**Kick-off: autonomous mobile robot that tows carts**

Factories and hospitals move goods on their own wheeled carts, and people still pull them. We want an autonomous mobile robot that finds a cart, couples to it unaided, tows it away and sets it down.

**Carts (given).** Each has a steel tube rail across its lower end, 20 to 45 mm deep front to back, with its underside anywhere from 80 to 350 mm above the floor. Owners will stick on a printed label but change nothing else. Carts are collected on level floor.

**Work**
- Tow 500 kg on the level (allow 400 N of pull) and 300 kg on 5 % ramps with sharp top and bottom edges.
- At least 3 km/h when towing.
- Let the cart trail up to square across the robot in tight turns, either way.
- Six hours of mixed work on one charge.
- Dry indoor floors of sealed concrete; IP20.

**Limits**
- Base no wider than 650 mm; whole robot, arm straight, no longer than 1.4 m; nothing ever above 1 m.
- No more than 110 kg.

**Charging (given).** Our 24 V dock has two sprung contacts on the robot's centreline, 91 and 141 mm above the floor.

**Safety.** It works among people: all-round detection, an emergency stop within easy reach, ISO 3691-4.

**Service.** The battery must come out with the towing gear in place, and the towing gear must come off as one unit.

**Business.** 300 a year. It sells in the middle of its market, so cost matters, but not ahead of reliability.

**Making.** We are a medium-sized machine builder with machining, sheet metal, welding, painting and assembly. The usual suppliers are open to us for castings, forgings, extrusions, plastics, rubber, springs, electronics and catalogue drives.

The designer's answer:

**What the tow asks of the floor**

1. **Pull.** On the ramp, robot and cart need 403 kg × 9.81 × 0.05 = 198 N, plus about 80 N of rolling drag at 2 %. The 400 N for the level cart therefore governs.

2. **Grip, not power, is scarce.** The robot weighs 103 kg, or 1010 N. If six wheels shared that equally, two driven ones would carry 337 N and pull 202 N at a friction of 0.6. Ballast alone is ruled out by the mass limit. So a spring and the drive's own weight press each drive wheel down with 355 N: 2 × 355 × 0.6 = 426 N, of which the robot's own drag takes about 20 N. Four castors carry the rest.

3. **Suspension.** On a sharp 5 % edge the middle wheels must move 306 × 0.05 / 2 = 8 mm against the castors; they have 13 mm each way. A single trailing arm, 118 mm long with its pivot 93 mm up, would change the wheel's load by 210 × 93 / 118 = 166 N, one way in pulling and the other way in braking. Two equal, level links of 68 mm leave it unchanged. A pin between them is the stop both ways.

4. **Drive.** Each wheel needs 210 N × 0.0625 m = 13.1 Nm. A 350 W, 3000 rpm motor gives 1.11 Nm × 18 × 0.8 = 16 Nm through a right-angle worm gearbox. That lets the motor lie fore and aft beside the battery. Each motor has a spring-applied brake with a hand release.

**Where the cart pulls**

5. **Coupling.** Driving under the cart fails at a rail 80 mm up. A tow pin would need a part on every cart. So a hook rises behind the rail and a clamp closes from the front. The hook takes the pull; the clamp takes braking.

6. **Yaw axis at the deck's centre.** A pivot at the deck's rear edge lies 346 mm behind the drive axle: 400 N sideways would turn the robot with 138 Nm, while the wheels resist with 426 × 0.2225 = 95 Nm. At the centre the lever is 38 mm, or 15 Nm. The price is a long arm that must swing round the base: the lowered bar runs 567 mm from the axis and the base's corners reach 509 mm.

7. **Yaw bearings.** Two 6205 bearings stand 89 mm apart. Braking at the lowest rail gives 400 × 0.408 = 163 Nm, and the arm's weight about 85 Nm; 248 / 0.089 is 2.8 kN, and with the side force about 3 kN, against a static rating near 8 kN. The joint has no motor. A 15 Nm caliper brake holds the empty arm, and steel horns stop the swing at 90°.

8. **Lift.** A single arm would tilt the hook by 43° over its travel. Two 478 mm links, 140 mm apart, keep it upright. They are 80 × 20 × 2 mm tubes on 16 mm pins. The actuator stands diagonally between them. At the top the arm's weight needs about 540 N, and a level 400 N pull adds up to 400 × 288 / 98 = 1.2 kN. The 2500 N actuator has a self-locking screw, so it needs no brake.

9. **Keeping the nose down.** A level pull at 350 mm tips the robot with 140 Nm; the front castors can resist only about 111 Nm, and that with a 5 kg steel plate over them, welded between the module's frame rails. Two pitch joints let a short link slope up to 18° toward a high rail. The pull then passes the rear castors about 225 mm up: 90 Nm. The same joints absorb ramp edges.

10. **Clamp.** Two 80 mm parallel links carry the jaw. The upper one is driven down toward level, so force grows as the gap closes from 51 to 18.5 mm. A 1500 N actuator gives about 1.1 kN on a 45 mm rail, well over the 400 N of braking. On thin rails current and position limit it to about 1.6 kN.

**Structure and skins at 300 a year**

11. **Chassis.** A 3 mm folded steel tub holds the battery low; a 4 mm plate closes it and takes screws directly. An aluminium post stands over each castor and leads the towing module's weight straight into it.

12. **Steelwork.** Laser-cut, folded and welded S235 needs no tools of its own; castings would need patterns for many different parts. The pitch link and the hook carrier are channels too deep for their width to fold in one piece, so each is welded from two halves. Yaw housing and fork are bored after welding, so distortion does not reach the bearings.

13. **Hook and pins.** The hook is 450 HB wear steel because it rubs on rails; it unscrews. Pins are turned C45, zinc plated; the links turn on them in polymer bushes.

14. **Covers.** Upper cover, hood and skirts are thermoformed ABS, 3 to 4 mm, with draft and round edges. An injection tool for a 0.9 m cover would not pay. The two identical corner housings are small and carry panels and ribs, so they are moulded.

15. **Wheels.** Polyurethane is moulded round a turned aluminium hub and keyed into twelve rim holes.

**Sensing, power and cables**

16. **People.** Two 270° safety scanners at opposite corners look through the gap between skirts and cover. Scanners and stop button act on a safety controller, which drops two contactors in series and the wheel brakes. The stop button is on top of the arm.

17. **Finding things.** A camera on the arm's head reads the cart's label. Two depth cameras and four ultrasonic sensors watch ahead, above and beside the nose.

18. **Energy.** A 24 V, 40 Ah pack slides onto a drawer socket. Nickel-plated copper pads on the front skirt meet the dock.

19. **Crossing the joints.** One deck connector serves the module. Five cables cross above the yaw axis in a sleeve, then run to the upper link, with slack at every joint that they cross.

**Bought:** gearmotors, castors, actuators, bearings, bushes, scanners, cameras, computers, safety parts, battery and screws.

**Assembly**
1. Weld and coat the chassis; pin in the drives; fit castors and posts.
2. Fit scanners, side skirts, lights and corner housings; add springs and towers, then set the preload.
3. Fit electronics and upper cover.
4. Build gripper, yaw joint and arm as one module and test it.
5. Bolt the module on, plug it in and fit the hood.
6. Slide in the battery; fit strap and end skirts.

**Service**
- Battery: two skirt screws and two strap screws.
- Towing module: hood, one plug, four M10 bolts.

**Check against the brief**
- 500 kg on the level: met; steady towing takes about 500 × 9.81 × 0.02 = 98 N. The full 400 N at the hook: not shown, since it hangs on an assumed friction of 0.6. With 335 N a wheel it would be missed by about 5 %, because the robot's own drag takes about 20 N of the 402 N. So the springs are set to 355 N a wheel: 2 × 355 × 0.6 = 426 N. That leaves only about 405 N at the hook, so the treads' grip on sealed concrete is to be tested. Weak spot: with a wheel 13 mm down its spring loses about 107 N, and two such wheels pull only about 300 N; softer, longer springs must cut that loss.
- 300 kg on 5 %: to be tested. The force suffices, but an edge asks 432 × 0.05 = 22 mm over the 167 mm link, or 7.4°. At the highest rail the first pitch joint has 7.5° left, and the second 4.5°, to which the cart's own tilt adds 2.9°. Before ramps the lift eases the link to 10°, which frees 8° more at both.
- Speed: met, 167 rpm, 1.09 m/s or 3.9 km/h.
- Rails 80 to 350 mm high: met in travel; the seat reaches 55 to 392 mm. At the lowest rail the hook's tip passes 5 mm under it and the gripper clears the floor by only 7 mm, so the arm's sag and welding tolerances have to be worked out against both gaps, and uneven floors are to be tested.
- Rails 20 to 45 mm deep: met by the gap of 18.5 to 51 mm. A 45 mm rail leaves 6 mm of room to enter, so backing up that exactly is to be tested.
- Cart label only: met.
- Trailing 90° each way: the joint allows it, but to be tested with the highest rails. There a full 400 N sideways gives about 400 × 0.185 = 74 Nm, against an estimated 64 Nm from the far castors. An empty arm swung that far would lean the robot too (estimated 85 Nm, to be tested), so carts are taken up and set down within 30° of straight, where it gives 43 Nm. Past 30° the controller slows the robot and holds the pull to 250 N, or 46 Nm, and with an empty arm it doesn't drive at all. A cart bears only the gripper, an estimated 37 of the arm's 85 Nm; the other 48 make it 94 Nm at 90°, so the far castors still lift. The suspension's stops end that lean, and the 97 kg left on the robot then hold it with 97 × 9.81 × 0.165 = 157 Nm, even with the near castors swung inward; to be tested with a loaded cart.
- Front castors at 400 N and the highest rail: an estimated 34 N stays on them. To be tested first. Without the steel plate they would lift, with 80 Nm against the pull's 90. The plate adds 49 N × 0.626 m = 31 Nm, which makes 111.
- Six hours: missed. 960 Wh / 6 h is 160 W, and electronics, lights and released brakes are rated at about 140 W, which leaves 20 W for driving, or 12 W once a third scanner takes its 8 W. Towing 500 kg takes about 118 N × 1.09 m/s = 129 W at the wheels alone. Long towing will need top-up charges. The pack must grow; how far depends on the share of towing, to be worked out with the buyer, and so is its room in the bay.
- Base width 580 mm, length 1.27 m, height 0.89 m: met.
- Mass 103 kg: met as drawn; a third scanner makes it about 105 kg, leaving 5 for the pack and the longer springs, to be added up once they are sized.
- Dock contacts at 91 and 141 mm: met.
- Battery and module removal: met.
- All-round detection: met round the bare base, but missed to the rear, where the lowered gripper and a cart hide part of the view; how much is to be tested. The safety controller bars backing up with a cart. A third scanner must replace the rear corner housing; new places for its switch and socket, and room in the cover, chassis plate and skirt, have to be worked out.
- Emergency stop in reach: met, 0.62 to 0.68 m up near the middle of the deck.
- IP20 and ISO 3691-4: to be tested.
- Reliability: not shown; fatigue of the arm's welds and wear of its bushes are to be calculated, then proved in an endurance run.
- Cost: not costed; parts and working hours must be priced before release.

The model that follows still lacks the third scanner, the larger pack and the softer springs. All must be in before we release it.

design.py (build123d, millimetres) builds the pieces and their assembly, and ends with product, the parts list, where each made piece names the folder of its shop programs. Its other words: bodies: what moves as one, the first standing still; joins: how the copies of a body hold; joints: a tree, each at 0 in the pose drawn; stops: copies that meet at the end of a range; loops: pins that close a linkage; couples: gears, screws, belts and cables; rolls: how it runs on the floor; springs: their two ends; cables: drawn only; order: each copy with the way it comes from, and how far; show: about six seconds of the product at work; along: threaded on before the wire is fixed; bends: pressed aside as the other moves; yearly: how many are made in a year; spec: the ratings, loads, sizes and flows of such a product; drives: what moves each axis; tools: tool points with their payload; unit: two parts of one bought reducer or screw. Part 1 of 5:

FILE: design.py
"""Cart-towing mobile robot: a six-wheeled base with a swivelling, lifting hook module on its deck."""
import functools
import math

from build123d import *


XY, XZ, YZ, SIDES = Plane.XY, Plane.XZ, Plane.YZ, (-1, 1)

# ---- Covers. The front faces -y; the origin is on the floor under the middle of the deck.
DECK_Z, SHOULDER_Z, COVER_Z = 352, 311, 214  # deck, the cover's ledge, its lower rim
COVER_X, COVER_Y, COVER_R, COVER_WALL = 275, 425, 50, 4
BULGE = (294, -450, 56)  # the cover swells round each scanner: corner x, y and radius
BULGE_FROM = (20, -150)  # where the swell leaves the end (x) and the side (y)
DECK_X, DECK_Y, DECK_R = 238, 384, 16
WINDOW_X, WINDOW_Z, WINDOW_W, WINDOW_H = 40, 277, 53, 27  # depth camera windows
POST_X, POST_Y = 203, 306  # deck posts, each right over a castor
DECK_PLUG, DECK_OPENING = (-122, -140), (92, 56)  # the top module's connector

HOOD_WALL, LEG_Z, LEG_X, LEG_ROOT = 3.8, 384, 172, -59
TROUGH_X, TROUGH_Y, TROUGH_R = 178, -28, 16  # between the legs, whose inner walls go down to the deck
HOOD_ARCH = (-206, 284, 447)  # each flank is one arc: centre x, z and radius
HOOD_SIDE = [(384, 320, 0), (378, LEG_Z, 26), (-50, LEG_Z, 14), (-62, 626, 22), (-146, 626, 160), (-377, 420, 45), (-384, 320, 0)]
HOOD_SPINE = [(-100, 612, 0), (52, 612, 0), (32, 664, 42), (-128, 664, 300), (-375, 433, 42), (-381, 360, 0), (-200, 360, 0)]
HOOD_SPINE_FRONT = [(169, 360, 0), (53, 700, 0), (-53, 700, 0), (-169, 360, 0)]
VISOR_X, VISOR_Y, VISOR_Z, VISOR_R = 93, 88, 624, (70, 82)
MOUTH_Y, MOUTH_LOW, MOUTH_HIGH, MOUTH_R = -76, 400, 612, 19  # the opening in which the arm swings
MOUTH_X, VISOR_RELIEF, RELIEF_D = 95, (112, -25.5), 100  # a slitting cutter frees the visor: the opening's upper corners are square
EYE_X, EYE_Y, EYE_W, EYE_H = 39, -357, 54, 17  # the hood's camera windows, seen from above
HOOD_SCREWS_Y, HOOD_HOLE = (20, 260), 7  # the holes leave the hood room to shrink and grow
HOOD_GAP = 1  # its rim stays this far above the deck, so that it seats on its four bosses alone

SKIRT_X, SKIRT_Y, SKIRT_DEPTH, SKIRT_WALL = 265, 415, 21, 3
SKIRT_LOW, ARCH_Z, SKIRT_TOP, ARCH_R = 51, 143, 180, 70
SIDE_BAND, SIDE_BELLY = (-336, 352), 168  # ends of the side skirt's top band, half length of its lower part
END_BAND, END_BELLY = (-220, 182), 97
SONAR_X, SONAR_Z, SONAR_PITCH, SONAR_D = 135, 162, 28, 16
VENT_D = 3.5  # in every tube that welding closes
PAD_Z, PAD_W, PAD_H, PAD_SCREW_X = (91, 141), 34, 24, 33  # charging pads

# ---- Chassis and running gear
TUB_X, TUB_Y, TUB_Z, SHEET = 100, SKIRT_Y - SKIRT_DEPTH - 0.5, 50, 3  # when an end skirt is pushed, its rim bears on the tub's end
EDGE_BREAK = 0.3  # on sheet that a hand meets and that is too long for the tumbler
PLATE_Z, PLATE_T = 160, 4  # top of the chassis plate, which is as thick as the screws that go into it
PLATE_LOW = PLATE_Z - PLATE_T
RIM_X, RIM_Y, RIM_Z = 231, 381, 212  # the plate's upturned rims
BULKHEADS_Y = (-21, POST_Y)  # behind the battery, and between the rear castors
WHEEL_R, WHEEL_W, TRACK, AXLE_Y, TRAIL = 62.5, 32, 445, 38, 38
HUB_D, HUB_RECESS, HUB_WEB, HUB_BOSS = 109, 84, 21, (40, 14)  # the boss is on the inner side
RIM_HOLES = (12, 8, 6)  # the tread is keyed into them: count, size, depth
AXLE_D, KEY, KEY_L, KEYSEAT = 20, 6, 32, 3.5  # parallel key DIN 6885 A 6 x 6
KEYWAY = AXLE_D / 2 + 2.8
POST_THREADS, POST_HEX = ((12, 26), (10, 23)), (27, 14)  # size and depth below and above; the hexagon for a socket, under the spigot
STEM_HEX = (19, 3.5)  # a castor's hexagon neck, which a hole in the plate keeps from turning
POST_D, POST_SPIGOT, POST_FOAM = 30, (20, 7), 4  # the spigot stands through the cover, which floats on a foam washer
SWING_X, SWING_W, SWING_T, SWING_TOP = 146.5, 87, 4, 137
# Each gearmotor hangs on two equal, level links, so that pulling, backing and braking all leave the wheel's load as it is.
SWING_Y, SWING_Z, SWING_LINK, SWING_LINK_H, SWING_LINK_X = 156, (66, 120), 68, 26, 28  # the pins in the chassis; a link's length and height, and its plates from its middle
SWING_PIVOTS, CHEEK_PIVOTS = ([(y, z) for z in SWING_Z] for y in (SWING_Y, SWING_Y - SWING_LINK))
SWING_STOP = (SWING_Y - 44, sum(SWING_Z) / 2)  # a pin between the links: the wheel moves 13 each way
HANGER_X, HANGER_T = 195, 8
MOTOR_X, MOTOR_Z, MOTOR_D, GEAR_RATIO = 147, 96, 76, 18
MOTOR_ENDS = (-126, -156, -171)  # where stator, brake and encoder end
MOTOR_BOLTS = [(AXLE_Y + s * 27, z) for s in SIDES for z in (52, 112)]
FLANGE_BOLTS = [(a * 31, MOTOR_Z + b * 31) for a in SIDES for b in SIDES]
# A screw sets each spring to 355 N on its wheel: at a friction of 0.6 the pair then pulls, backs and brakes with 426 N.
SPRING_Y, SPRING_D, SPRING_WIRE, SPRING_FITTED, SPRING_FREE = 50, 32, 3.5, 77.5, 112.5
SEAT_T, SEAT_SPIGOT, SEAT_POCKET = 3, (16, 3), (8.2, 5)  # flange; size and length; size and depth below the flange's back
SEAT_Z = SWING_TOP + SPRING_FITTED + 2 * SEAT_T  # the back of the upper seat
TOWER_FOOT, TOWER_TOP, TOWER_T, PRELOAD_L = 54, 246, 4, 40  # high enough to be screwed down over the slack spring
TOWER_BOLTS = [(a * 12, b * TOWER_FOOT) for a in SIDES for b in SIDES]
SCANNER_AT, SCANNER_BACK = (234, -388), 57
SCANNER_BOLTS, SCANNER_FEET = [(s * 32, z) for s in SIDES for z in (235, 285)], [(-28, 82), (2, 82)]
BAND_Z, BAND_SCREW_Z, BAND_HOLE = (181, 213), 205, 5.5  # light band
SIDE_LIGHT, END_LIGHT = (640, 32, (-280, 0, 280)), (333, -16.5, (-143, 143))  # length, middle, screws
SIDE_BLOCKS, END_BLOCK_Z = (-200, -130, 130, 200), 138  # skirt fixings: under the plate, and on the flanks of the tub
NOSE_SONAR, SONAR_SCREWS, HOLDER_T, HOLDER_HOLE = (-362, 84), (0, 27), 8, SONAR_D + 0.2
BUTTONS_X, BUTTON_Z, BUTTON_Y, CORNER_SCREWS = (-229, -201), 196, -393, [(-210, -362), (-194, -362)]
CORNER_BACK, CORNER_WALL, DRAFT = -SIDE_BAND[1] - 1, 2.5, 1
SHUT_OFF = 4  # lean of the faces on which a mould's halves shut on each other
PAD_T, PAD_SUNK, PAD_BLOCK_T, PAD_THREAD, PAD_PILOT = 15, 11, 27, 9.5, (2.2, 9)
PAD_SLEEVE, PAD_BORE = (8, 5.3, PAD_BLOCK_T - PAD_SUNK), 8.5  # a sleeve in the block takes the screw's force, so that the terminal is clamped metal to metal
PAD_BLOCK = ((-42, 42), (PAD_Z[0] - 17, PAD_Z[1] + 17))
SKIRT_BLOCK, BLOCK_REACH = (20, 10, 55), 46  # section and length; from the skirt to the screw
SIDE_FIXINGS = [(a * (SKIRT_X - SKIRT_WALL - BLOCK_REACH), y) for a in SIDES for y in SIDE_BLOCKS]
END_FIXINGS = [(s * (SKIRT_Y - SKIRT_WALL - BLOCK_REACH), END_BLOCK_Z) for s in SIDES]
LEAD_HOLE = 12  # in the rims; it passes a light's or sonar's plug
LIGHT_PROFILE = [(y, BAND_Z[0] + z) for y, z in ((0, 0), (0, 4), (-3.5, 4), (-3.5, 16), (0, 16), (0, BAND_Z[1] - BAND_Z[0]), (-8, BAND_Z[1] - BAND_Z[0]), (-8, 6), (-12, 2), (-12, 0))]

# ---- Electrics: width, depth, height and place of each unit
BATTERY, BATTERY_GAP, STRAP_GAP = (168, 310, 96), 7, 4  # it slides out at the front; its gaps to plate and bulkhead, and to the strap
BAY_X, BAY_Z, BATTERY_Y = TUB_X - SHEET, TUB_Z + SHEET, BULKHEADS_Y[0] - BATTERY_GAP - BATTERY[1] / 2
GUIDE, GUIDE_L, GUIDE_Z, STRAP_Y, STRAP_H = 12, 290, 127, BATTERY_Y - BATTERY[1] / 2 - STRAP_GAP, 24  # a square bar on each wall guides the battery and takes the strap's screw
GUIDE_THREAD = (5, 12)  # size and depth
STRAP_BOLTS = [(s * (BAY_X - GUIDE / 2), GUIDE_Z) for s in SIDES]
BLADE_X, BLADE_Z, DOCK_X, DOCK_Y = 16, (95, 125), 24, (-17, 19)  # the battery's plug, and the socket that it slides into
DOCK_FEET = [(s * (DOCK_X + 7), sum(DOCK_Y) / 2) for s in SIDES]
POLES, POLE_D, POLE_END = [(s * 8, 104) for s in SIDES], 8, 4  # minus and plus; each enters the sleeve that is crimped on its lead
ISOLATOR_AT, ISOLATOR_PEG = (358, 108), 16  # on the tub's right flank, in reach through the rear arch; a peg keeps it from turning
TAIL_UNITS, TAIL_Z = {"Breaker": 42, "Fuse block": 78}, (BAY_Z + PLATE_LOW) / 2  # on the rear bulkhead, behind the rear skirt
TAIL_WAYS, TAIL_WAY_D = [(36, 348), (76, 346)], 30  # their leads come up through the plate
RETURN_WAY = (-30, 82)  # so does the battery's minus lead, on its way to the motor controller
TRAY_X, TRAY_Y, TRAY_Z = 180, (-280, -30), 215
CAGE_X, CAGE_Y, CAGE_Z = 168, (122, 285), 262
CAGE_WAYS, CAGE_WAY_TOP = ((-150, 150), (86, 156)), PLATE_Z + 48  # cable ways in its front and rear wall
MODULE_TRAY_Y, RAIL, RAIL_WALL, TUBE_WALL = (-347, -215), 25, 3, 2
RAIL_TOP = DECK_Z + RAIL
UNITS = {"Motor controller": ((140, 120, 30), [(-92, 203, PLATE_Z)]), "Contactor": ((45, 70, 80), [(15, 172, PLATE_Z), (65, 172, PLATE_Z)]),
         "Brake relay": ((45, 70, 68), [(135, 172, PLATE_Z)]), "Converter": ((120, 36, 40), [(70, 250, PLATE_Z)]),
         "Breaker": ((36, 70, 68), []), "Fuse block": ((24, 70, 50), []), "Charge relay": ((40, 50, 40), [(65, 70, PLATE_Z)]),
         "Loudspeaker": ((56, 56, 30), [(-60, 330, PLATE_Z)]), "Gyro": ((30, 30, 12), [(-60, 45, PLATE_Z)]),
         "Computer": ((117, 112, 50), [(-105, -205, TRAY_Z)]), "Hook computer": ((110, 90, 40), [(130, -280, RAIL_TOP + 2)]), "Router": ((113, 89, 28), [(105, -220, TRAY_Z)]),
         "Safety controller": ((90, 97, 100), [(118, -100, TRAY_Z)])}
PORTS, PORT_PITCH, PORT_Z = {"Computer": (6, -1), "Router": (4, -1), "Hook computer": (5, 1)}, 16, 14  # how many sockets, and the free side that they face
PLUG_SHELF, PLUG_BACK, PLUG_FEET = DECK_Z - 24, 32, [(s * 28, 50) for s in SIDES]  # the deck connector's bracket, from the connector's middle
PLUG_CUTOUT, PLUG_BOLTS = (48, 35), [(a * 35, b * 16) for a in SIDES for b in SIDES]  # rectangular connector of size 6B, IEC 61984
EAR, EAR_T, CLINCH_HOLE = 6, 3, 5.4  # each unit has two screw ears
BOARD, BOARD_HOLES, BOARD_LIFT = (110, 76, 1.6), [(a * 50, b * 33) for a in SIDES for b in SIDES], 6
BOARDS_AT = [(-15, -88, TRAY_Z), (-125, -275, RAIL_TOP + 2)]
SOCKETS = [{"supply": (-38, 30), "motors": (-20, 30), "rear light": (2, 30), "left light": (16, 30), "safety": (35, 30), "computer": (-37, -30), "router": (-24, -30), "front light": (-12, -30),
            "sonar 1": (0, -30), "sonar 2": (12, -30), "sonar 3": (24, -30), "sonar 4": (36, -30), "right light": (-48, -18), "button": (-48, -5), "speaker": (-48, 6),
            "enable": (-48, 15), "battery": (48, -4)},
           {"supply": (-38, 29), "lift": (-19, 29), "clamp": (5, 29), "release": (24, 29), "brake": (36, 29), "angle": (48, 16), "computer": (48, 0), "logic": (-48, -14)}]
CAMERA, CAMERA_BOLT, CAMERA_Y = (144, 25, 36), 22.5, -391
EYE_SLOPE, EYE_BACK = 43, (-334, 425)  # the hood camera's tilt and the middle of its back
TRAY_FEET = [(s * (TRAY_X + 13), y) for s in SIDES for y in (TRAY_Y[0] + 25, TRAY_Y[1] - 25)]
CAGE_FEET = [(s * (CAGE_X + 11), y) for s in SIDES for y in (CAGE_Y[0] + 25, CAGE_Y[1] - 25)]
TOWER_FEET = [(s * SWING_X + x, SPRING_Y + y) for s in SIDES for x, y in TOWER_BOLTS]
CAMERA_FEET = [(s * 25, -355) for s in SIDES]
MODULE_TRAY_FEET = [(s * POST_X, y) for s in SIDES for y in (-275, -235)]

# ---- Hook module
RAIL_Y, CROSS_Y, CROSS_VENT, TAB_T, BOSS_SPIGOT = 284, (-205, -78), 120, 4, (8, 6)
BALLAST_Y, BALLAST_T = (-340, -282, -226), 15  # its front, the step where it widens to meet the rails, and its rear; 5 kg
PEDESTAL_X, PEDESTAL_T, NECK_Z, NECK_Y, BUFFER_AT, BUFFER_H = 25, 5, (458, 518), -68, (-37, 488), 20
PEDESTAL_SLOPE, SENSOR_FEET = [(-205, RAIL_TOP), (-118, NECK_Z[1])], [(0, -102), (0, -86)]
YAW_STOP_X, YAW_STOP_Y, YAW_STOP_T = (82, 92), (-108, -72), 10  # its horns and its beam
SADDLE_UP, SADDLE_AT, SADDLE_TILT, SADDLE_SCREW, SLEEVE_D = 110, (74, 540), 45, 15, 15  # saddles hold the cables' sleeve on the pedestal's slope and on the swivel
HOUSING_D, HOUSING_Z, SHAFT_D, BEARING_D, BEARING_W = 70, (436, 540), 25, 52, 15  # bearings 6205
CIRCLIP, CIRCLIP_GROOVE = (45.6, 2), (55, 2.15)  # DIN 472 for a bore of 52: inside and thickness; its groove's size and width
FORK_T, FORK_GAP, FORK_BORE = 4, 12, 32  # the fork clears the housing at both ends; its lower arm floats on the spacer
SHAFT_HEAD, SHAFT_BOLTS, SHAFT_FLATS, SHAFT_END = (64, 6), [(24, 0), (0, 24), (-24, 0), (0, -24)], 21, 379
FORK_LOW, FORK_TOP, DISC_Z = HOUSING_Z[0] - FORK_GAP - FORK_T, HOUSING_Z[1] + FORK_GAP + FORK_T, 404
SHAFT_STEP, SHAFT_FLATS_END, SHAFT_RELIEF = DISC_Z + 0.5, DISC_Z + 5, (17.8, 3)
MAGNET, MAGNET_HOLDER = (6, 3), (22, 15)  # the holder keeps the angle sensor's magnet 7 from any steel
SENSOR_BUSH, SENSOR_GAP, SENSOR_SLOTS = (16, 18, 5), 1.5, ((4.2, 8), (5, 8))  # a bush in the holder centres the sensor's nose over the magnet; the narrow slot clocks its bracket
DISC_D, DISC_T, CALIPER_BOLTS, CALIPER_H, CALIPER_FLOAT, SHELF_T = 120, 4, [(s * 12, -78) for s in SIDES], 30, 2, 5
CHANNEL_X, CHANNEL_Y, CHANNEL_Z, SCALLOP = 52, (48, 94), (418, 600), (462, 540, 9)  # the flanges are hollowed between the pins
PIN_Y, PIN_Z, PIN_GAP, LINK = 72, 578, 140, 478  # the parallelogram
LINK_W, LINK_H, LINK_EYE = 80, 20, (28, 18, 92.5)  # an eye: outside, bore, length; each has 1.5 of end play in its welded fork
LUG_H, LUG_X, LUG_T, LUG_FOOT, LIFT_FOOT, LIFT_TIP = 22, 12, 5, 13, 215, 445
LUG_PLATE = (70, 42, 4)  # leads the lugs' force into the side walls of a link
STOP_Y, RESET_Y, BOX_Y, BOX_H, BOX_SCREWS = 100, 56, (32, 129), 29, [(s * 24, 77) for s in SIDES]
BUTTON_WINDOW = (17, (40, 122))  # in the link's underside: the buttons clamp its top wall alone
BUTTON_HOLES, LINK_END, LINK_VENT = ((STOP_Y, 22.5), (RESET_Y, 19.5)), 9, 40
LINK_PORTS, PORT_X, PORT_D = (146, 205, 395), -26, 18  # cable holes under the upper link
# The gripper is measured from the upper outer lift pin: y to the rear, z up.
HEAD_SLOPE, BAR_X, BAR_Y, BAR_Z, LIP_X = [(64, -75), (19, 26)], 66, (20, 74), (-472, -75), 42
BAR_T, CAP_T = 4, 8  # the cart twists the bar in every turn; the cap is welded above and below, and leads that twist into the head
BAR_WINDOW = (40, (-380, -170))
LIP_END, LIP_RELIEF = -401, (5, 20, 34)  # the lips run unbroken down to the link's horn; the round relief at their ends: radius, length of its floor, and length with its run-out
CAP_PORT, CARRIER_PORT, CARRIER_PORT_D = (PORT_X, 42), (-16, -225), 12  # cable ways
PITCH_1, PITCH_2, ROCKER_X, ROCKER_Y, ROCKER_Z = (59, -460), (226, -468), 59, (41, 247), (-494, -391)
HORN_Y = (53, 60)  # the tip of the link's horn, which swings between the bar's web and its lips
HEEL_WAY_X, HEEL_WAYS = 43, ((74, 210), (229.3, 260))  # the carrier's heel and nose dip through the link's floor
CARRIER_X, CARRIER_Y, CARRIER_Z, FOOT_TOP, NOSE_Y = 36, (81, 125), (-488, -152), -449, 255
CLAMP_A, CLAMP_GAP, CLAMP_LINK, CLAMP_C = (101, -410), 60, 80, (92.5, 19.5)
CLAMP_TOP = (CARRIER_Y[0] + SHEET + LUG_H, -172)
CLAMP_LUG = (CARRIER_Z[1] - SHEET - CLAMP_TOP[1], 28)  # its foot above and below the actuator's pin
CROSSBAR, CROSSBAR_Z, JAW_Y, JAW_H = (25, 3, 246), -34, 60.5, 80  # from the clamp block's upper pin
JAW_T, JAW_LIP, JAW_PAD = 5, 25, (14, 5)  # a bracket's sheet and lip; the pad on the lip: width and thickness
HOOK_Z, HOOK_TIP, HOOK_T, NOSE_T = -469, -429, 6, 8
HOOK_BOLTS = [(s * 17, HOOK_Z) for s in SIDES]
ANCHOR, ANCHOR_L, ANCHOR_OUT = 18, 20, 13  # its eye screw stands out far enough for the spring to pass the clamp axle's end
SHARED_X = CARRIER_X + ANCHOR_OUT
RETURN_D, RETURN_WIRE, RETURN_FITTED, RETURN_FREE = 12, 1.5, 70, 55
EYE_HOLE, EYE_BEHIND, EYE_TIP = 3.5, 0.7, 3.6  # where a spring hooks in, from the middle of its wire
SWING_TUBE, CHEEK_TUBE, ROCKER_TUBE, CARRIER_TUBE, CLAMP_TUBE = (20, 14, 90), (20, 14, 74), (20, 14, 120.5), (20, 14, 108.5), (18, 12, 62.5)
CLIPS = {10: (8, 16, 1), 12: (9, 18.5, 1.1), 16: (12, 23, 1.3)}  # DIN 6799 on each pin size: groove, outside, thickness
# Each pin: diameter, grip, length beyond it, and play between its head and its clip, which is wide on welded forks
PINS = {"Swing pin": (12, HANGER_T, HANGER_X - TUB_X + 6, 0.5), "Stop pin": (10, HANGER_T, HANGER_X - TUB_X + 6, 0.5), "Cheek pin": (12, SWING_T, SWING_W - SWING_T, 0.5),
        "Lift pin": (16, 2 * CHANNEL_X, 5.5, 1.5), "First axle": (12, 2 * BAR_X, 5, 1.5),
        "Second axle": (12, 2 * ROCKER_X, 5, 1.5), "Clamp axle": (10, 2 * CARRIER_X, 5, 1.5), "Actuator pin": (10, 2 * (LUG_X + LUG_T), 5, 1.5)}

YAW, YAW_LIMIT = -22, 90  # only a cart, which then bears the gripper, swings the arm that far: carts are taken up and set down within 30 of straight
LIFT, LIFT_LIMITS = 10, (-5.9, 37)  # the hook's tip goes down to 75, under a rail at 80, and the lower link stays 8 above the hood's legs; grip height 55 to 392
# The gripper is drawn as it tows, with the horizontal link level. Without a cart the link lies DROOP lower on its stops, and the carrier stands upright on its heel pads.
DROOP, DRAUGHT, PITCH_TRAVEL = 8.5, 18, (25.5, -22.5)
CLAMP, CLAMP_LIMITS = 36, (29, 62)  # gap 18.5 to 51. On the thinnest rail, 20, the stroke ends short of the toggle with the pads squeezed to about 1.6 kN;
# on a thicker one the driver board stops the actuator at that grip, by its current and position


def corners(points, inset=0.0, closed=True):
    """Corners (x, y, radius) of a line that runs anticlockwise, moved to its left by inset; each radius keeps its centre."""
    points, out = [(*p, 0)[:3] for p in points], []
    for k, (x, y, r) in enumerate(points):
        here = Vector(x, y)
        before = (here - Vector(*points[k - 1][:2])).normalized()
        after = (Vector(*points[(k + 1) % len(points)][:2]) - here).normalized()
        if not closed:
            before, after = (after, after) if k == 0 else (before, before) if k == len(points) - 1 else (before, after)
        mitre = (before + after) / (1 + before.dot(after))
        out.append((x - inset * mitre.Y, y + inset * mitre.X, r and r - math.copysign(inset, before.cross(after).Z * inset)))
    return out


def outline(points, inset=0.0):
    """A face through corners (x, y) or (x, y, radius)."""
    points, runs = corners(points, inset), []
    for k, (x, y, r) in enumerate(points):
        here = Vector(x, y)
        back, on = ((Vector(*points[j % len(points)][:2]) - here).normalized() for j in (k - 1, k + 1))
        half = math.radians(back.get_angle(on)) / 2
        runs.append([here + back * (r / math.tan(half)), here + (back + on).normalized() * (r / math.sin(half) - r), here + on * (r / math.tan(half))] if r > 0 else [here])
    edges = []
    for run, following in zip(runs, runs[1:] + runs[:1]):
        edges += [Edge.make_three_point_arc(*run)] if len(run) == 3 else []
        edges += [Edge.make_line(run[-1], following[0])] if (following[0] - run[-1]).length > 1e-6 else []
    face = Face(Wire(edges))
    return face if face.normal_at().Z > 0 else -face


def prism(face, plane, start, end, mode=Mode.ADD, taper=0):
    """Extrudes a flat outline that is drawn on plane, from start to end along the plane's axis (x, y or z)."""
    axis = Vector(*(abs(v) for v in plane.z_dir))
    return extrude((Plane(plane.origin + axis * start, plane.x_dir, plane.z_dir)).location * face, amount=abs(end - start), dir=axis * math.copysign(1, end - start), taper=taper, mode=mode)


def block(x, y, z, mode=Mode.ADD):
    """A box between two x, two y and two z; a single number stands for both sides of zero."""
    spans = [sorted(s) if isinstance(s, tuple) else (-s, s) for s in (x, y, z)]
    add(Solid.make_box(*(b - a for a, b in spans), Plane([a for a, b in spans])), mode=mode)


def rod(d, plane, start, end, at=((0, 0),), mode=Mode.ADD):
    """Round bosses square to plane, from start to end, at points of that plane."""
    axis = Vector(*(abs(v) for v in plane.z_dir))
    add([Solid.make_cylinder(d / 2, abs(end - start), Plane(plane.from_local_coords((u, v)) + axis * min(start, end), z_dir=axis)) for u, v in at], mode=mode)


def holes(d, plane, start, end, at=((0, 0),)):
    rod(d, plane, start, end, at, Mode.SUBTRACT)


def oval(w, h, x=0, y=0):
    return outline([(x + a * w / 2, y + b * h / 2, min(w, h) / 2) for a, b in ((1, -1), (1, 1), (-1, 1), (-1, -1))])


def rect(x, y, r=0):
    (x0, x1), (y0, y1) = (sorted(s) if isinstance(s, tuple) else (-s, s) for s in (x, y))
    return outline([(x1, y0, r), (x1, y1, r), (x0, y1, r), (x0, y0, r)])


def folded(points, t):
    """The section of a sheet t thick that lies to the left of a line; each bend has an inside radius of t."""
    turns = [(Vector(*b) - Vector(*a)).cross(Vector(*c) - Vector(*b)).Z for a, b, c in zip(points, points[1:], points[2:])]
    line = [(*p, r) for p, r in zip(points, [0, *(2 * t if turn > 0 else t for turn in turns), 0])]
    return outline(line + corners(line, t, closed=False)[::-1])


def brushed(piece, t=SHEET):
    """A piece of sheet t thick with the cut edges of both its faces broken, but for screw and pin holes and the ends of bend reliefs."""
    faces = [f for f in piece.faces() if 2 * f.area > 1.05 * t * sum(e.length for e in f.edges())]
    rims = [e for f in faces for e in f.edges() if (e.radius > 7 if e.is_closed else e.length > 1.05 * t)]
    with BuildPart() as part:
        add(piece.chamfer(EDGE_BREAK, None, [e for e in rims if sum(e.is_same(other) for other in rims) == 1]))
    return part.part


def turned(points, axis=Axis.Z, mode=Mode.ADD):
    """Revolves a half section (radius, z) about z."""
    return revolve(XZ.location * outline(points), axis, mode=mode)


def ring(outside, bore, z0, z1, edge=0.0):
    """A ring about z, its four edges broken by edge."""
    a, b, c = bore / 2, outside / 2, edge
    return turned([(a + c, z0), (b - c, z0), (b, z0 + c), (b, z1 - c), (b - c, z1), (a + c, z1), (a, z1 - c), (a, z0 + c)] if c else [(a, z0), (b, z0), (b, z1), (a, z1)])


def blind(d, depth, place):
    """A blind hole that goes in along -z of place."""
    add(place * Solid.make_cylinder(d / 2, depth, Plane.XY.offset(-depth)), mode=Mode.SUBTRACT)


def keyed(d, flats):
    """A circle with two flats, which face along x."""
    return (Face(Wire.make_circle(d / 2)) & rect(flats / 2, d)).face()


def facing(point, way, x=None):
    """The place at point whose z points that way."""
    return Location(Plane(Vector(point), x_dir=x, z_dir=way))


def swung(point, angle, about=(0, 0)):
    """A point of a plane, turned by angle and moved to about."""
    c, s = math.cos(math.radians(angle)), math.sin(math.radians(angle))
    return about[0] + point[0] * c - point[1] * s, about[1] + point[0] * s + point[1] * c


def opposite(points):
    """Points and their twins across the middle of the robot."""
    return [(s * x, s * y) for s in (1, -1) for x, y in points]


def ears(name):
    (w, d, h), places = UNITS[name]
    return [(x, y + s * (d / 2 + EAR), z) for x, y, z in places for s in SIDES]


def ears_at(z):
    return [(x, y) for name in UNITS for x, y, level in ears(name) if level == z]


# ======================================================================== covers

@functools.cache
def cover_body(inset, foot):
    """The upper cover as a solid, inset from its outer skin, carried down to z = foot."""
    half = [(-COVER_X, -COVER_Y, COVER_R), (BULGE_FROM[0], -COVER_Y, 500), BULGE, (COVER_X, BULGE_FROM[1], 500)]
    draft, lean = 2.6, 14
    with BuildPart() as body:
        prism(outline(half + [(-x, -y, r) for x, y, r in half], inset - (COVER_Z - foot) * math.tan(math.radians(draft))), XY, foot, SHOULDER_Z - inset, taper=draft)
        fillet(body.edges().group_by(Axis.Z)[-1], 8 - inset)
        spread = (DECK_Z - SHOULDER_Z + inset) * math.tan(math.radians(lean)) - inset / math.cos(math.radians(lean))
        prism(rect(DECK_X + spread, DECK_Y + spread, DECK_R + spread), XY, SHOULDER_Z - inset, DECK_Z - inset, taper=lean)
        ledge = body.faces().filter_by(Axis.Z).sort_by(Axis.Z)[1]
        fillet(ledge.inner_wires()[0].edges(), 16 + inset)  # the cove
        fillet(body.edges().group_by(Axis.Z)[-1], 6 - inset)
    return body.part


def deck_opening():
    return Pos(*DECK_PLUG) * rect(DECK_OPENING[0] / 2, DECK_OPENING[1] / 2, 8)


def make_upper_cover():
    with BuildPart() as cover:
        add(cover_body(0, COVER_Z))
        add(cover_body(COVER_WALL, COVER_Z - 10), mode=Mode.SUBTRACT)
        for s in SIDES:
            prism(oval(WINDOW_W, WINDOW_H, s * WINDOW_X, WINDOW_Z), XZ, -COVER_Y - 15, -COVER_Y + 15, Mode.SUBTRACT)
        holes(POST_SPIGOT[0] + 2, XY, DECK_Z - 10, DECK_Z + 1, [(a * POST_X, b * POST_Y) for a in SIDES for b in SIDES])
        prism(deck_opening(), XY, DECK_Z - 10, DECK_Z + 1, Mode.SUBTRACT)
    return cover.part


def side_edges(part, low):
    """The edges that run round both flanks of a body, above z = low."""
    flanks = [f for f in part.faces() if abs(f.normal_at().X) > 0.3]
    return [e for f in flanks for e in f.outer_wire().edges() if e.center().Z > low + 1]


def valleys(part):
    """The edges at which two faces of a body meet in a hollow crease."""
    found = []
    for edge in part.edges():
        normals = [f.normal_at(edge @ 0.5) for f in part.faces() if any(edge.is_same(e) for e in f.edges())]
        if len(normals) == 2 and normals[0].dot(normals[1]) < 0.995 and part.is_inside(edge @ 0.5 + (normals[0] - normals[1]).normalized() * 0.3):
            found.append(edge)
    return found


@functools.cache
def hood_body(inset):
    """The hood as it leaves the forming tool, inset from its outer skin."""
    with BuildPart() as shoulders:
        prism(outline(HOOD_SIDE, inset), YZ, -260, 260)
        for s in SIDES:
            rod(2 * (HOOD_ARCH[2] - inset), XZ, -400, 400, [(s * HOOD_ARCH[0], HOOD_ARCH[1])], Mode.INTERSECT)
        fillet(side_edges(shoulders.part, 320 + inset), 18 - inset)
        prism(rect(TROUGH_X + inset, (TROUGH_Y - inset, 500), TROUGH_R + inset), XY, LEG_Z, 310, Mode.SUBTRACT, taper=5)
        brink = [e for e in shoulders.edges(Select.NEW) if e.bounding_box().min.Z > LEG_Z - inset - 0.1 or e.center().Y > 350 and e.center().Z > 330]
        fillet(brink, 8 - inset)
    with BuildPart() as spine:
        prism(outline(HOOD_SPINE, inset), YZ, -200, 200)
        prism(outline(HOOD_SPINE_FRONT, inset), XZ, -400, 400, Mode.INTERSECT)
        fillet([e for e in side_edges(spine.part, 360 + inset) if e.center().Z > 618 or e.center().Y < -220], 38 - inset)
    with BuildPart() as visor:
        spread = (VISOR_Z - 320 - inset) * math.tan(math.radians(3)) - inset
        side = [(VISOR_X, y, r) for y, r in zip((-110, VISOR_Y), VISOR_R)]
        prism(outline(side + [(-x, y, r) for x, y, r in side[::-1]], -spread), XY, 320 + inset, VISOR_Z - inset, taper=3)
        fillet(visor.edges().group_by(Axis.Z)[-1], 10 - inset)
    with BuildPart() as body:
        add([shoulders.part, spine.part, visor.part])
        fillet(valleys(body.part), 3 + inset)
    return body.part


def make_hood():
    with BuildPart() as mouth:
        for s in SIDES:
            prism(rect((s * MOUTH_X, s * 300), (MOUTH_Y, 450), 10), XY, MOUTH_LOW, 700)
        prism(rect((MOUTH_Y, 500), (MOUTH_LOW, 750), MOUTH_R), YZ, -260, 260, Mode.INTERSECT)
    with BuildPart() as hood:
        add(hood_body(0))
        add(hood_body(HOOD_WALL), mode=Mode.SUBTRACT)
        split(bisect_by=XY.offset(DECK_Z + HOOD_GAP), keep=Keep.TOP)
        add(mouth.part, mode=Mode.SUBTRACT)
        holes(RELIEF_D, XY, MOUTH_LOW + MOUTH_R - 1, MOUTH_HIGH, [(s * VISOR_RELIEF[0], VISOR_RELIEF[1]) for s in SIDES])
        block(VISOR_RELIEF[0] + 8, (VISOR_RELIEF[1], 150), (MOUTH_LOW + 1, MOUTH_HIGH), Mode.SUBTRACT)
        prism(rect(LEG_X, (LEG_ROOT, 420), 10), XY, 340, MOUTH_LOW + MOUTH_R, Mode.SUBTRACT)
        for s in SIDES:
            prism(oval(EYE_W, EYE_H, s * EYE_X, EYE_Y), XY, 410, 480, Mode.SUBTRACT)
        holes(HOOD_HOLE, XY, LEG_Z - 10, LEG_Z + 1, [(s * POST_X, y) for s in SIDES for y in HOOD_SCREWS_Y])
    return hood.part


@functools.cache
def skirt_body(band, belly, inset, foot=0):
    """A skirt as a solid, lying face up: x along it, y the height on the robot, its rim on z = 0."""
    face = [(belly, SKIRT_LOW, 14), (belly, ARCH_Z, ARCH_R), (band[1], ARCH_Z, 10), (band[1], SKIRT_TOP, 10),
            (band[0], SKIRT_TOP, 10), (band[0], ARCH_Z, 10), (-belly, ARCH_Z, ARCH_R), (-belly, SKIRT_LOW, 14)]
    with BuildPart() as body:
        prism(outline(face, inset + foot * math.tan(math.radians(3))), XY, foot, SKIRT_DEPTH - inset, taper=3)
        fillet(body.edges().group_by(Axis.Z)[-1], 6 - inset)
    return body.part


def skirt(band, belly):
    return skirt_body(band, belly, 0) - skirt_body(band, belly, SKIRT_WALL, -5)


def make_side_skirt():
    with BuildPart() as part:
        add(skirt(SIDE_BAND, SIDE_BELLY))
    return part.part


def make_rear_skirt():
    with BuildPart() as part:
        add(skirt(END_BAND, END_BELLY))
    return part.part


def pad_outline(z, play):
    return rect(PAD_W / 2 + play, (z - PAD_H / 2 - play, z + PAD_H / 2 + play), 3.5)


def make_front_skirt():
    with BuildPart() as part:
        add(skirt(END_BAND, END_BELLY))
        holes(SONAR_D + 0.5, XY, 10, 30, [(a * SONAR_X + b * SONAR_PITCH / 2, SONAR_Z) for a in SIDES for b in SIDES])
        for z in PAD_Z:
            prism(pad_outline(z, 0.5), XY, 10, 30, Mode.SUBTRACT)
        holes(3.4, XY, 10, 30, [(s * PAD_SCREW_X, z) for s in SIDES for z in PAD_Z])
    return part.part


def make_skirt_block():  # glued behind a skirt on z = 0, and screwed to the chassis from outside
    w, h, length = SKIRT_BLOCK
    with BuildPart() as part:
        block(w / 2, h / 2, (0, length))
        holes(5, XZ, -h, h, [(0, BLOCK_REACH)])
    return part.part


def light_bar(length, screws):
    """An opal profile along x, its back on y = 0, with a groove for the LED strip."""
    with BuildPart() as part:
        prism(outline(LIGHT_PROFILE), YZ, -length / 2, length / 2)
        holes(BAND_HOLE, XZ, -13, 1, [(x, BAND_SCREW_Z) for x in screws])
    return part.part


def make_side_diffuser():
    return light_bar(SIDE_LIGHT[0], SIDE_LIGHT[2])


def make_end_diffuser():
    return light_bar(END_LIGHT[0], END_LIGHT[2])


def corner_body(inset):
    """The skirt's corner and the button panel above it, as they leave the mould toward -y."""
    side, end, back, right = -SKIRT_X, -SKIRT_Y, CORNER_BACK, END_BAND[0] - 1
    slope = (back - end) * math.tan(math.radians(DRAFT))
    with BuildPart() as corner:
        prism(outline([(side, back + inset), (side + slope, end, 39), (right - slope, end), (right, back + inset)], inset), XY, 130, 200)
        prism(outline([(back + 9, SKIRT_TOP), (end - 9, SKIRT_TOP - slope), (end - 9, ARCH_Z + slope), (back + 9, ARCH_Z)], inset), YZ, -300, -200, Mode.INTERSECT)
        fillet([e for e in corner.edges() if e.length > 1 and e.bounding_box().size.Z < 2 and e.center().X < right - 4 - inset and e.center().Y < back - 1], 5 - inset)
    with BuildPart() as body:
        prism(rect((-246 + inset, END_LIGHT[1] - END_LIGHT[0] / 2 - 1 - inset), (PLATE_Z + 0.4 + inset, BAND_Z[1] + 5)), XZ, back, BUTTON_Y + inset, taper=DRAFT)
        add(corner.part)
        if not inset:
            split(bisect_by=Plane((0, BUTTON_Y, BAND_Z[1]), z_dir=(0, *swung((0, 1), SHUT_OFF))), keep=Keep.BOTTOM)  # its open top rises into the upper cover
            fillet(valleys(body.part), CORNER_WALL / 2)
            for x, y in CORNER_SCREWS:  # level ribs to stand on
                for s in SIDES:
                    block((x + s * 2.6, x + s * 3.4), (y - 3, back), (PLATE_Z, PLATE_Z + 1))
    return body.part


def corner_moulding():
    with BuildPart() as part:
        add(corner_body(0))
        add(corner_body(CORNER_WALL), mode=Mode.SUBTRACT)
        fillet([e for e in valleys(part.part) if abs(e.center().Z - PLATE_Z) > 1], CORNER_WALL / 2)  # all inside corners but the ribs' roots
        holes(19.4, XZ, BUTTON_Y - 1, BUTTON_Y + 4, [(x, BUTTON_Z) for x in BUTTONS_X])
    return part.part


def make_corner_housing():
    with BuildPart() as part:
        add(corner_moulding())
        holes(4.5, XY, PLATE_Z, PLATE_Z + 5, CORNER_SCREWS)
    return part.part


def make_sonar_holder():
    with BuildPart() as part:
        prism(rect((-27, 33), 12, 4), XY, 0, HOLDER_T)
        holes(HOLDER_HOLE, XY, 0, HOLDER_T, [(s * SONAR_PITCH / 2, 0) for s in SIDES])
        holes(3.4, XY, 0, HOLDER_T, [(x, 0) for x in SONAR_SCREWS])
    return part.part


def make_pad_block():  # its face on z = 0
    with BuildPart() as part:
        block(*PAD_BLOCK, (-PAD_BLOCK_T, 0))
        for z in PAD_Z:
            prism(pad_outline(z, 0.1), XY, -PAD_SUNK, 0, Mode.SUBTRACT)
        holes(PAD_BORE, XY, -PAD_BLOCK_T, 0, [(0, z) for z in PAD_Z])
        holes(PAD_PILOT[0], XY, -PAD_PILOT[1], 0, [(s * PAD_SCREW_X, z) for s in SIDES for z in PAD_Z])
    return part.part


def make_charging_pad():
    with BuildPart() as part:
        prism(pad_outline(0, 0), XY, 0, PAD_T)
        holes(5, XY, 0, PAD_THREAD)
        holes(4.2, XY, 0, PAD_THREAD + 2)
    return part.part


# ======================================================================== chassis

def tub():  # only its nose shows
    with BuildPart() as part:
        prism(folded([(-TUB_X, PLATE_LOW), (-TUB_X, TUB_Z), (TUB_X, TUB_Z), (TUB_X, PLATE_LOW)], SHEET), XZ, -TUB_Y, TUB_Y)
        holes(12.2, YZ, -TUB_X, TUB_X, SWING_PIVOTS)
        holes(10.2, YZ, -TUB_X, TUB_X, [SWING_STOP])
        holes(22.5, YZ, -TUB_X, 0, [ISOLATOR_AT])
        holes(4.2, YZ, -TUB_X, 0, [(ISOLATOR_AT[0], ISOLATOR_AT[1] - ISOLATOR_PEG)])
        holes(SONAR_D + 0.5, YZ, -TUB_X, TUB_X, [(NOSE_SONAR[0], NOSE_SONAR[1] + s * SONAR_PITCH / 2) for s in SIDES])
        holes(3, YZ, -TUB_X, TUB_X, [(NOSE_SONAR[0], NOSE_SONAR[1] + z) for z in SONAR_SCREWS])
        holes(4, YZ, -TUB_X, TUB_X, END_FIXINGS)
    return part.part


def make_tub():
    return brushed(tub())


def tail_ears():
    return [(x, TAIL_Z + s * (UNITS[name][0][1] / 2 + EAR)) for name, x in TAIL_UNITS.items() for s in SIDES]


def make_bulkhead():  # the battery's plug, or its lead, passes the window
    x, low, top = BAY_X, BAY_Z, PLATE_LOW
    with BuildPart() as part:
        prism(outline([(x - 5, low), (x, low + 5), (x, top), (-x, top), (-x, low + 5), (5 - x, low)]), XZ, 0, SHEET)
        prism(rect(20, (75, 150), 6), XZ, 0, SHEET, Mode.SUBTRACT)
        holes(4, XZ, 0, SHEET, tail_ears())
    return part.part


def make_battery_guide():  # along y from its tapped front end
    with BuildPart() as part:
        block(GUIDE / 2, (0, GUIDE_L), GUIDE / 2)
        holes(GUIDE_THREAD[0], XZ, 0, GUIDE_THREAD[1])
        holes(4.2, XZ, 0, GUIDE_THREAD[1] + 3)
    return part.part


def hexagon(flats):
    return outline([swung((flats / math.sqrt(3), 0), 60 * k) for k in range(6)])


def make_chassis_plate():
    x, y, low = RIM_X - 2 * PLATE_T, RIM_Y - 2 * PLATE_T, PLATE_LOW
    cut = SCANNER_AT[0] - SCANNER_AT[1] - SCANNER_BACK * math.sqrt(2)  # the scanners' corners are cut away
    rim = lambda reach: folded([(reach - 10, low), (reach, low), (reach, RIM_Z)], PLATE_T)
    with BuildPart() as half:
        prism(rim(RIM_X), XZ, -300, 340)
        prism(rim(RIM_Y), YZ, -150, 182)
        holes(4, YZ, x, RIM_X, [(SIDE_LIGHT[1] + v, BAND_SCREW_Z) for v in SIDE_LIGHT[2]])
        holes(4, XZ, y, RIM_Y, [(v - END_LIGHT[1], BAND_SCREW_Z) for v in END_LIGHT[2]])
        holes(LEAD_HOLE, YZ, x, RIM_X, [(150, BAND_Z[0] + 10)])  # leads of the LED strips
        holes(LEAD_HOLE, XZ, y, RIM_Y, [(60, BAND_Z[0] + 10)])
        holes(LEAD_HOLE, XZ, y, RIM_Y, [(s * SONAR_X, PLATE_Z + 14) for s in SIDES])  # leads of the sonars
    with BuildPart() as part:
        prism(outline(opposite([(cut - y, -y), (x, x - cut), (x, -CORNER_BACK - 1), (-END_BAND[0] - 2, -CORNER_BACK - 1), (-END_BAND[0] - 2, y)])), XY, low, PLATE_Z)
        add([half.part, Rot(0, 0, 180) * half.part])
        openings = [rect(DOCK_X + 0.5, (DOCK_Y[0] - 0.5, DOCK_Y[1] + 0.5), 2), *[Pos(a * POST_X, b * POST_Y) * hexagon(STEM_HEX[0] + 0.3) for a in SIDES for b in SIDES]]
        for s in SIDES:
            openings += [rect((s * 119, s * 175), (-190, -40), 10), rect((s * 62, s * 96), (-365, -340), 6)]  # motor, nose
        for opening in openings:
            prism(opening, XY, low, PLATE_Z, Mode.SUBTRACT)
        holes(44, XY, low, PLATE_Z, [(s * SWING_X, SPRING_Y) for s in SIDES])
        holes(TAIL_WAY_D, XY, low, PLATE_Z, [*TAIL_WAYS, RETURN_WAY])
        holes(4, XY, low, PLATE_Z, opposite([swung(p, 45, SCANNER_AT) for p in SCANNER_FEET] + CORNER_SCREWS))
        holes(4, XY, low, PLATE_Z, SIDE_FIXINGS + TOWER_FEET + DOCK_FEET + TRAY_FEET + CAGE_FEET + CAMERA_FEET + ears_at(PLATE_Z))
    return part.part


def make_hanger():  # the outer bearer of two swing pins and the stop pin
    front, rear, low = SWING_STOP[0] - 12, SWING_Y + 13, SWING_Z[0] - 13
    with BuildPart() as part:
        prism(outline([(rear, low, 13), (rear, PLATE_LOW), (front, PLATE_LOW), (front, SWING_STOP[1] - 10, 12), (SWING_Y - 10, low, 12)]), YZ, 0, HANGER_T)
        holes(12.2, YZ, 0, HANGER_T, SWING_PIVOTS)
        holes(10.2, YZ, 0, HANGER_T, [SWING_STOP])
    return part.part


def make_deck_post():  # it is the nut of the castor's M12 stem, drawn up from above with 35 Nm; M10 for the top module
    r, spigot, shoulder, (flats, length) = POST_D / 2, POST_SPIGOT[0] / 2, DECK_Z - POST_SPIGOT[1], POST_HEX
    with BuildPart() as part:
        turned([(0, PLATE_Z), (r - 0.3, PLATE_Z), (r, PLATE_Z + 0.3), (r, shoulder), (spigot, shoulder), (spigot, DECK_Z - 0.5), (spigot - 0.5, DECK_Z), (0, DECK_Z)])
        for (d, depth), core, place in zip(POST_THREADS, (10.2, 8.5), (facing((0, 0, PLATE_Z), (0, 0, -1)), Pos(0, 0, DECK_Z))):
            blind(d, depth, place)
            blind(core, depth + 5, place)
        prism((rect(POST_D, POST_D) - hexagon(flats)).face(), XY, shoulder - length, shoulder, Mode.SUBTRACT)
    return part.part


SWING_ENDS = (AXLE_Y - 37, AXLE_Y + 38)  # of the part that holds the gearbox

def make_swing_cheek():
    front, rear, low = SWING_ENDS[0], CHEEK_PIVOTS[0][0] + 13, 42
    with BuildPart() as part:
        prism(outline([(front, low, 8), (SWING_ENDS[1], low, 8), (rear, SWING_Z[0] - 10, 12), (rear, SWING_TOP, 12), (front, SWING_TOP)]), YZ, -SWING_T / 2, SWING_T / 2)
        prism(oval(36.4, 76.4, AXLE_Y, WHEEL_R - 20), YZ, -SWING_T, SWING_T, Mode.SUBTRACT)  # the gearbox's pilot comes in from below
        holes(6.6, YZ, -SWING_T, SWING_T, MOTOR_BOLTS)
        holes(12.2, YZ, -SWING_T, SWING_T, CHEEK_PIVOTS)
    return part.part


def make_swing_link():  # from its pin in the chassis; two of these are welded on two tubes
    with BuildPart() as part:
        prism(oval(SWING_LINK + SWING_LINK_H, SWING_LINK_H, -SWING_LINK / 2), YZ, -SWING_T / 2, SWING_T / 2)
        holes(SWING_TUBE[0] + 0.1, YZ, -SWING_T, SWING_T, [(0, 0), (-SWING_LINK, 0)])
    return part.part


def make_swing_bridge():
    with BuildPart() as part:
        block(SWING_W / 2 - SWING_T, SWING_ENDS, (SWING_TOP - SWING_T, SWING_TOP))
        holes(SEAT_SPIGOT[0] + 0.3, XY, SWING_TOP - SWING_T, SWING_TOP, [(0, SPRING_Y)])
    return part.part


def make_spring_tower():  # tapped M8 for the preload screw
    top, leg = TOWER_TOP, TOWER_FOOT - 16
    with BuildPart() as part:
        prism(folded([(-TOWER_FOOT - 10, PLATE_Z), (-leg, PLATE_Z), (-leg, top), (leg, top), (leg, PLATE_Z), (TOWER_FOOT + 10, PLATE_Z)], TOWER_T), YZ, -22, 22)
        holes(8, XY, top, top + TOWER_T)
        holes(4.5, XY, PLATE_Z, PLATE_Z + TOWER_T, TOWER_BOLTS)
    return part.part


def make_spring_seat():  # below, its spigot sits in the swing bridge; above, its pocket takes the preload screw's tip
    guide, r, low = SPRING_D / 2 - SPRING_WIRE - 0.5, SEAT_SPIGOT[0] / 2, -SEAT_SPIGOT[1]
    with BuildPart() as part:
        turned([(0, low), (r - 0.5, low), (r, low + 0.5), (r, 0), (17, 0), (17, SEAT_T), (guide, SEAT_T), (guide, 12), (guide - 1, 13), (0, 13)])
        holes(SEAT_POCKET[0], XY, low, SEAT_POCKET[1])
    return part.part


def coil(d, wire, length):
    with BuildPart() as part:
        ring(d, d - 2 * wire, 0, length)
    return part.part


def make_drive_spring():
    return coil(SPRING_D, SPRING_WIRE, SPRING_FITTED)


@functools.cache
def rim_peg():
    """One drilled hole in a hub's rim, from the axis along z."""
    count, d, depth = RIM_HOLES
    with BuildPart() as part:
        turned([(0, HUB_D / 2 - depth - 0.3 * d), (d / 2, HUB_D / 2 - depth), (d / 2, HUB_D / 2), (0, HUB_D / 2)])
    return part.part


def rim_pegs():
    return [Pos(0, 0, WHEEL_W / 2) * Rot(0, 0, 360 * (k + 0.5) / RIM_HOLES[0]) * Rot(0, 90, 0) * rim_peg() for k in range(RIM_HOLES[0])]


def make_wheel_hub():
    a, b, c, boss, low = AXLE_D / 2, HUB_D / 2, HUB_RECESS / 2, HUB_BOSS[0] / 2, -HUB_BOSS[1]
    with BuildPart() as part:
        turned([(a + 0.5, low), (boss - 0.5, low), (boss, low + 0.5), (boss, 0), (b, 0), (b, WHEEL_W), (c + 1, WHEEL_W), (c, WHEEL_W - 1), (c, HUB_WEB), (a, HUB_WEB), (a, low + 0.5)])
        block((0, KEYWAY), KEY / 2, (low, HUB_WEB), Mode.SUBTRACT)
        add(rim_pegs(), mode=Mode.SUBTRACT)
    return part.part


def make_wheel_tread():
    with BuildPart() as part:
        turned([(HUB_D / 2, 0), (WHEEL_R - 0.4, 0, 4), (WHEEL_R, WHEEL_W / 2), (WHEEL_R - 0.4, WHEEL_W, 4), (HUB_D / 2, WHEEL_W)])
        add(rim_pegs())
    return part.part


def eye(outside, bore, length):
    """A tube that is welded into a link and reamed for two flanged bushes."""
    with BuildPart() as part:
        ring(outside, bore, -length / 2, length / 2, 0.5)
    return part.part


def make_swing_tube():
    return eye(*SWING_TUBE)


def make_cheek_tube():
    return eye(*CHEEK_TUBE)


def pin(d, grip, tail, play):
    """A headed pin from z = 0 down, grooved for an E-clip. It runs 0.04 under its size."""
    groove, _, clip = CLIPS[d]
    r, a, b, end = d / 2 - 0.02, -grip - play, -grip - play - clip - 0.05, -grip - tail
    with BuildPart() as part:
        turned([(0, end), (r - 0.6, end), (r, end + 0.6), (r, b), (groove / 2, b), (groove / 2, a), (r, a), (r, 0), (0.75 * d, 0), (0.75 * d, 2.5), (0.75 * d - 0.5, 3), (0, 3)])
    return part.part


def make_swing_pin():  # once both of them and the stop pin are drawn, a drive comes out downward with the upper cover on
    return pin(*PINS["Swing pin"])


def make_stop_pin():
    return pin(*PINS["Stop pin"])


def make_cheek_pin():
    return pin(*PINS["Cheek pin"])


def make_scanner_bracket():
    y = SCANNER_BACK
    with BuildPart() as part:
        prism(folded([(y, 297), (y, PLATE_Z), (y + 36, PLATE_Z)], SHEET), YZ, -42, 42)
        prism(outline([(-42, 150), (14, 150), (14, 185), (42, 220, 6), (42, 297, 6), (-42, 297, 6)]), XZ, y, y + 40, Mode.INTERSECT)
        holes(5.5, XZ, y, y + SHEET, SCANNER_BOLTS)
        holes(4.5, XY, PLATE_Z, PLATE_Z + SHEET, SCANNER_FEET)
    return part.part


def make_camera_bracket():
    shelf = WINDOW_Z - CAMERA[2] / 2
    with BuildPart() as part:
        prism(folded([(CAMERA_Y - 23, shelf - 2), (-374, shelf - 2), (-374, PLATE_Z), (-345, PLATE_Z)], 2), YZ, -38, 38)
        holes(4.5, XY, PLATE_Z, PLATE_Z + 2, CAMERA_FEET)
        holes(4.5, XY, shelf - 2, shelf, [(s * CAMERA_BOLT, CAMERA_Y - CAMERA[1] / 2) for s in SIDES])
    return part.part


def make_battery_strap():  # across the battery's front
    with BuildPart() as part:
        prism(rect(BAY_X - 0.5, (GUIDE_Z - STRAP_H / 2, GUIDE_Z + STRAP_H / 2), 3), XZ, STRAP_Y - SHEET, STRAP_Y)
        holes(5.5, XZ, STRAP_Y - SHEET, STRAP_Y, STRAP_BOLTS)
    return part.part


def board_posts(k):
    return [(BOARDS_AT[k][0] + x, BOARDS_AT[k][1] + y) for x, y in BOARD_HOLES]


def tray_nuts(k):
    """Where the electronics tray (k = 0) or the module tray (k = 1) has clinch nuts."""
    return ears_at(BOARDS_AT[k][2]) + ([] if k else [swung(p, 0, DECK_PLUG) for p in PLUG_FEET])


def make_electronics_tray():
    x, top = TRAY_X - 2, TRAY_Z - 2
    with BuildPart() as part:
        prism(folded([(-x - 24, PLATE_Z), (-x, PLATE_Z), (-x, top), (x, top), (x, PLATE_Z), (x + 24, PLATE_Z)], 2), XZ, *TRAY_Y)
        holes(4.5, XY, PLATE_Z, PLATE_Z + 2, TRAY_FEET)
        holes(CLINCH_HOLE, XY, top, TRAY_Z, tray_nuts(0))
        holes(4.2, XY, top, TRAY_Z, board_posts(0))
        prism(rect(30, (-250, -160), 10), XY, top, TRAY_Z, Mode.SUBTRACT)
    return part.part


def make_connector_bracket():  # holds the deck connector up in the cover's opening
    under = PLUG_SHELF - SHEET
    with BuildPart() as part:
        prism(folded([(-26, under), (PLUG_BACK, under), (PLUG_BACK, TRAY_Z), (PLUG_FEET[0][1] + 10, TRAY_Z)], SHEET), YZ, -43, 43)
        prism(rect(PLUG_CUTOUT[0] / 2, PLUG_CUTOUT[1] / 2, 2), XY, under, PLUG_SHELF, Mode.SUBTRACT)
        holes(4, XY, under, PLUG_SHELF, PLUG_BOLTS)
        holes(4.5, XY, TRAY_Z, TRAY_Z + SHEET, PLUG_FEET)
    return part.part


def cage_way(k, grow=0):
    (x0, x1), r = CAGE_WAYS[k], 8 + grow
    return outline([(x0 - grow, PLATE_Z), (x1 + grow, PLATE_Z), (x1 + grow, CAGE_WAY_TOP + grow, r), (x0 - grow, CAGE_WAY_TOP + grow, r)])
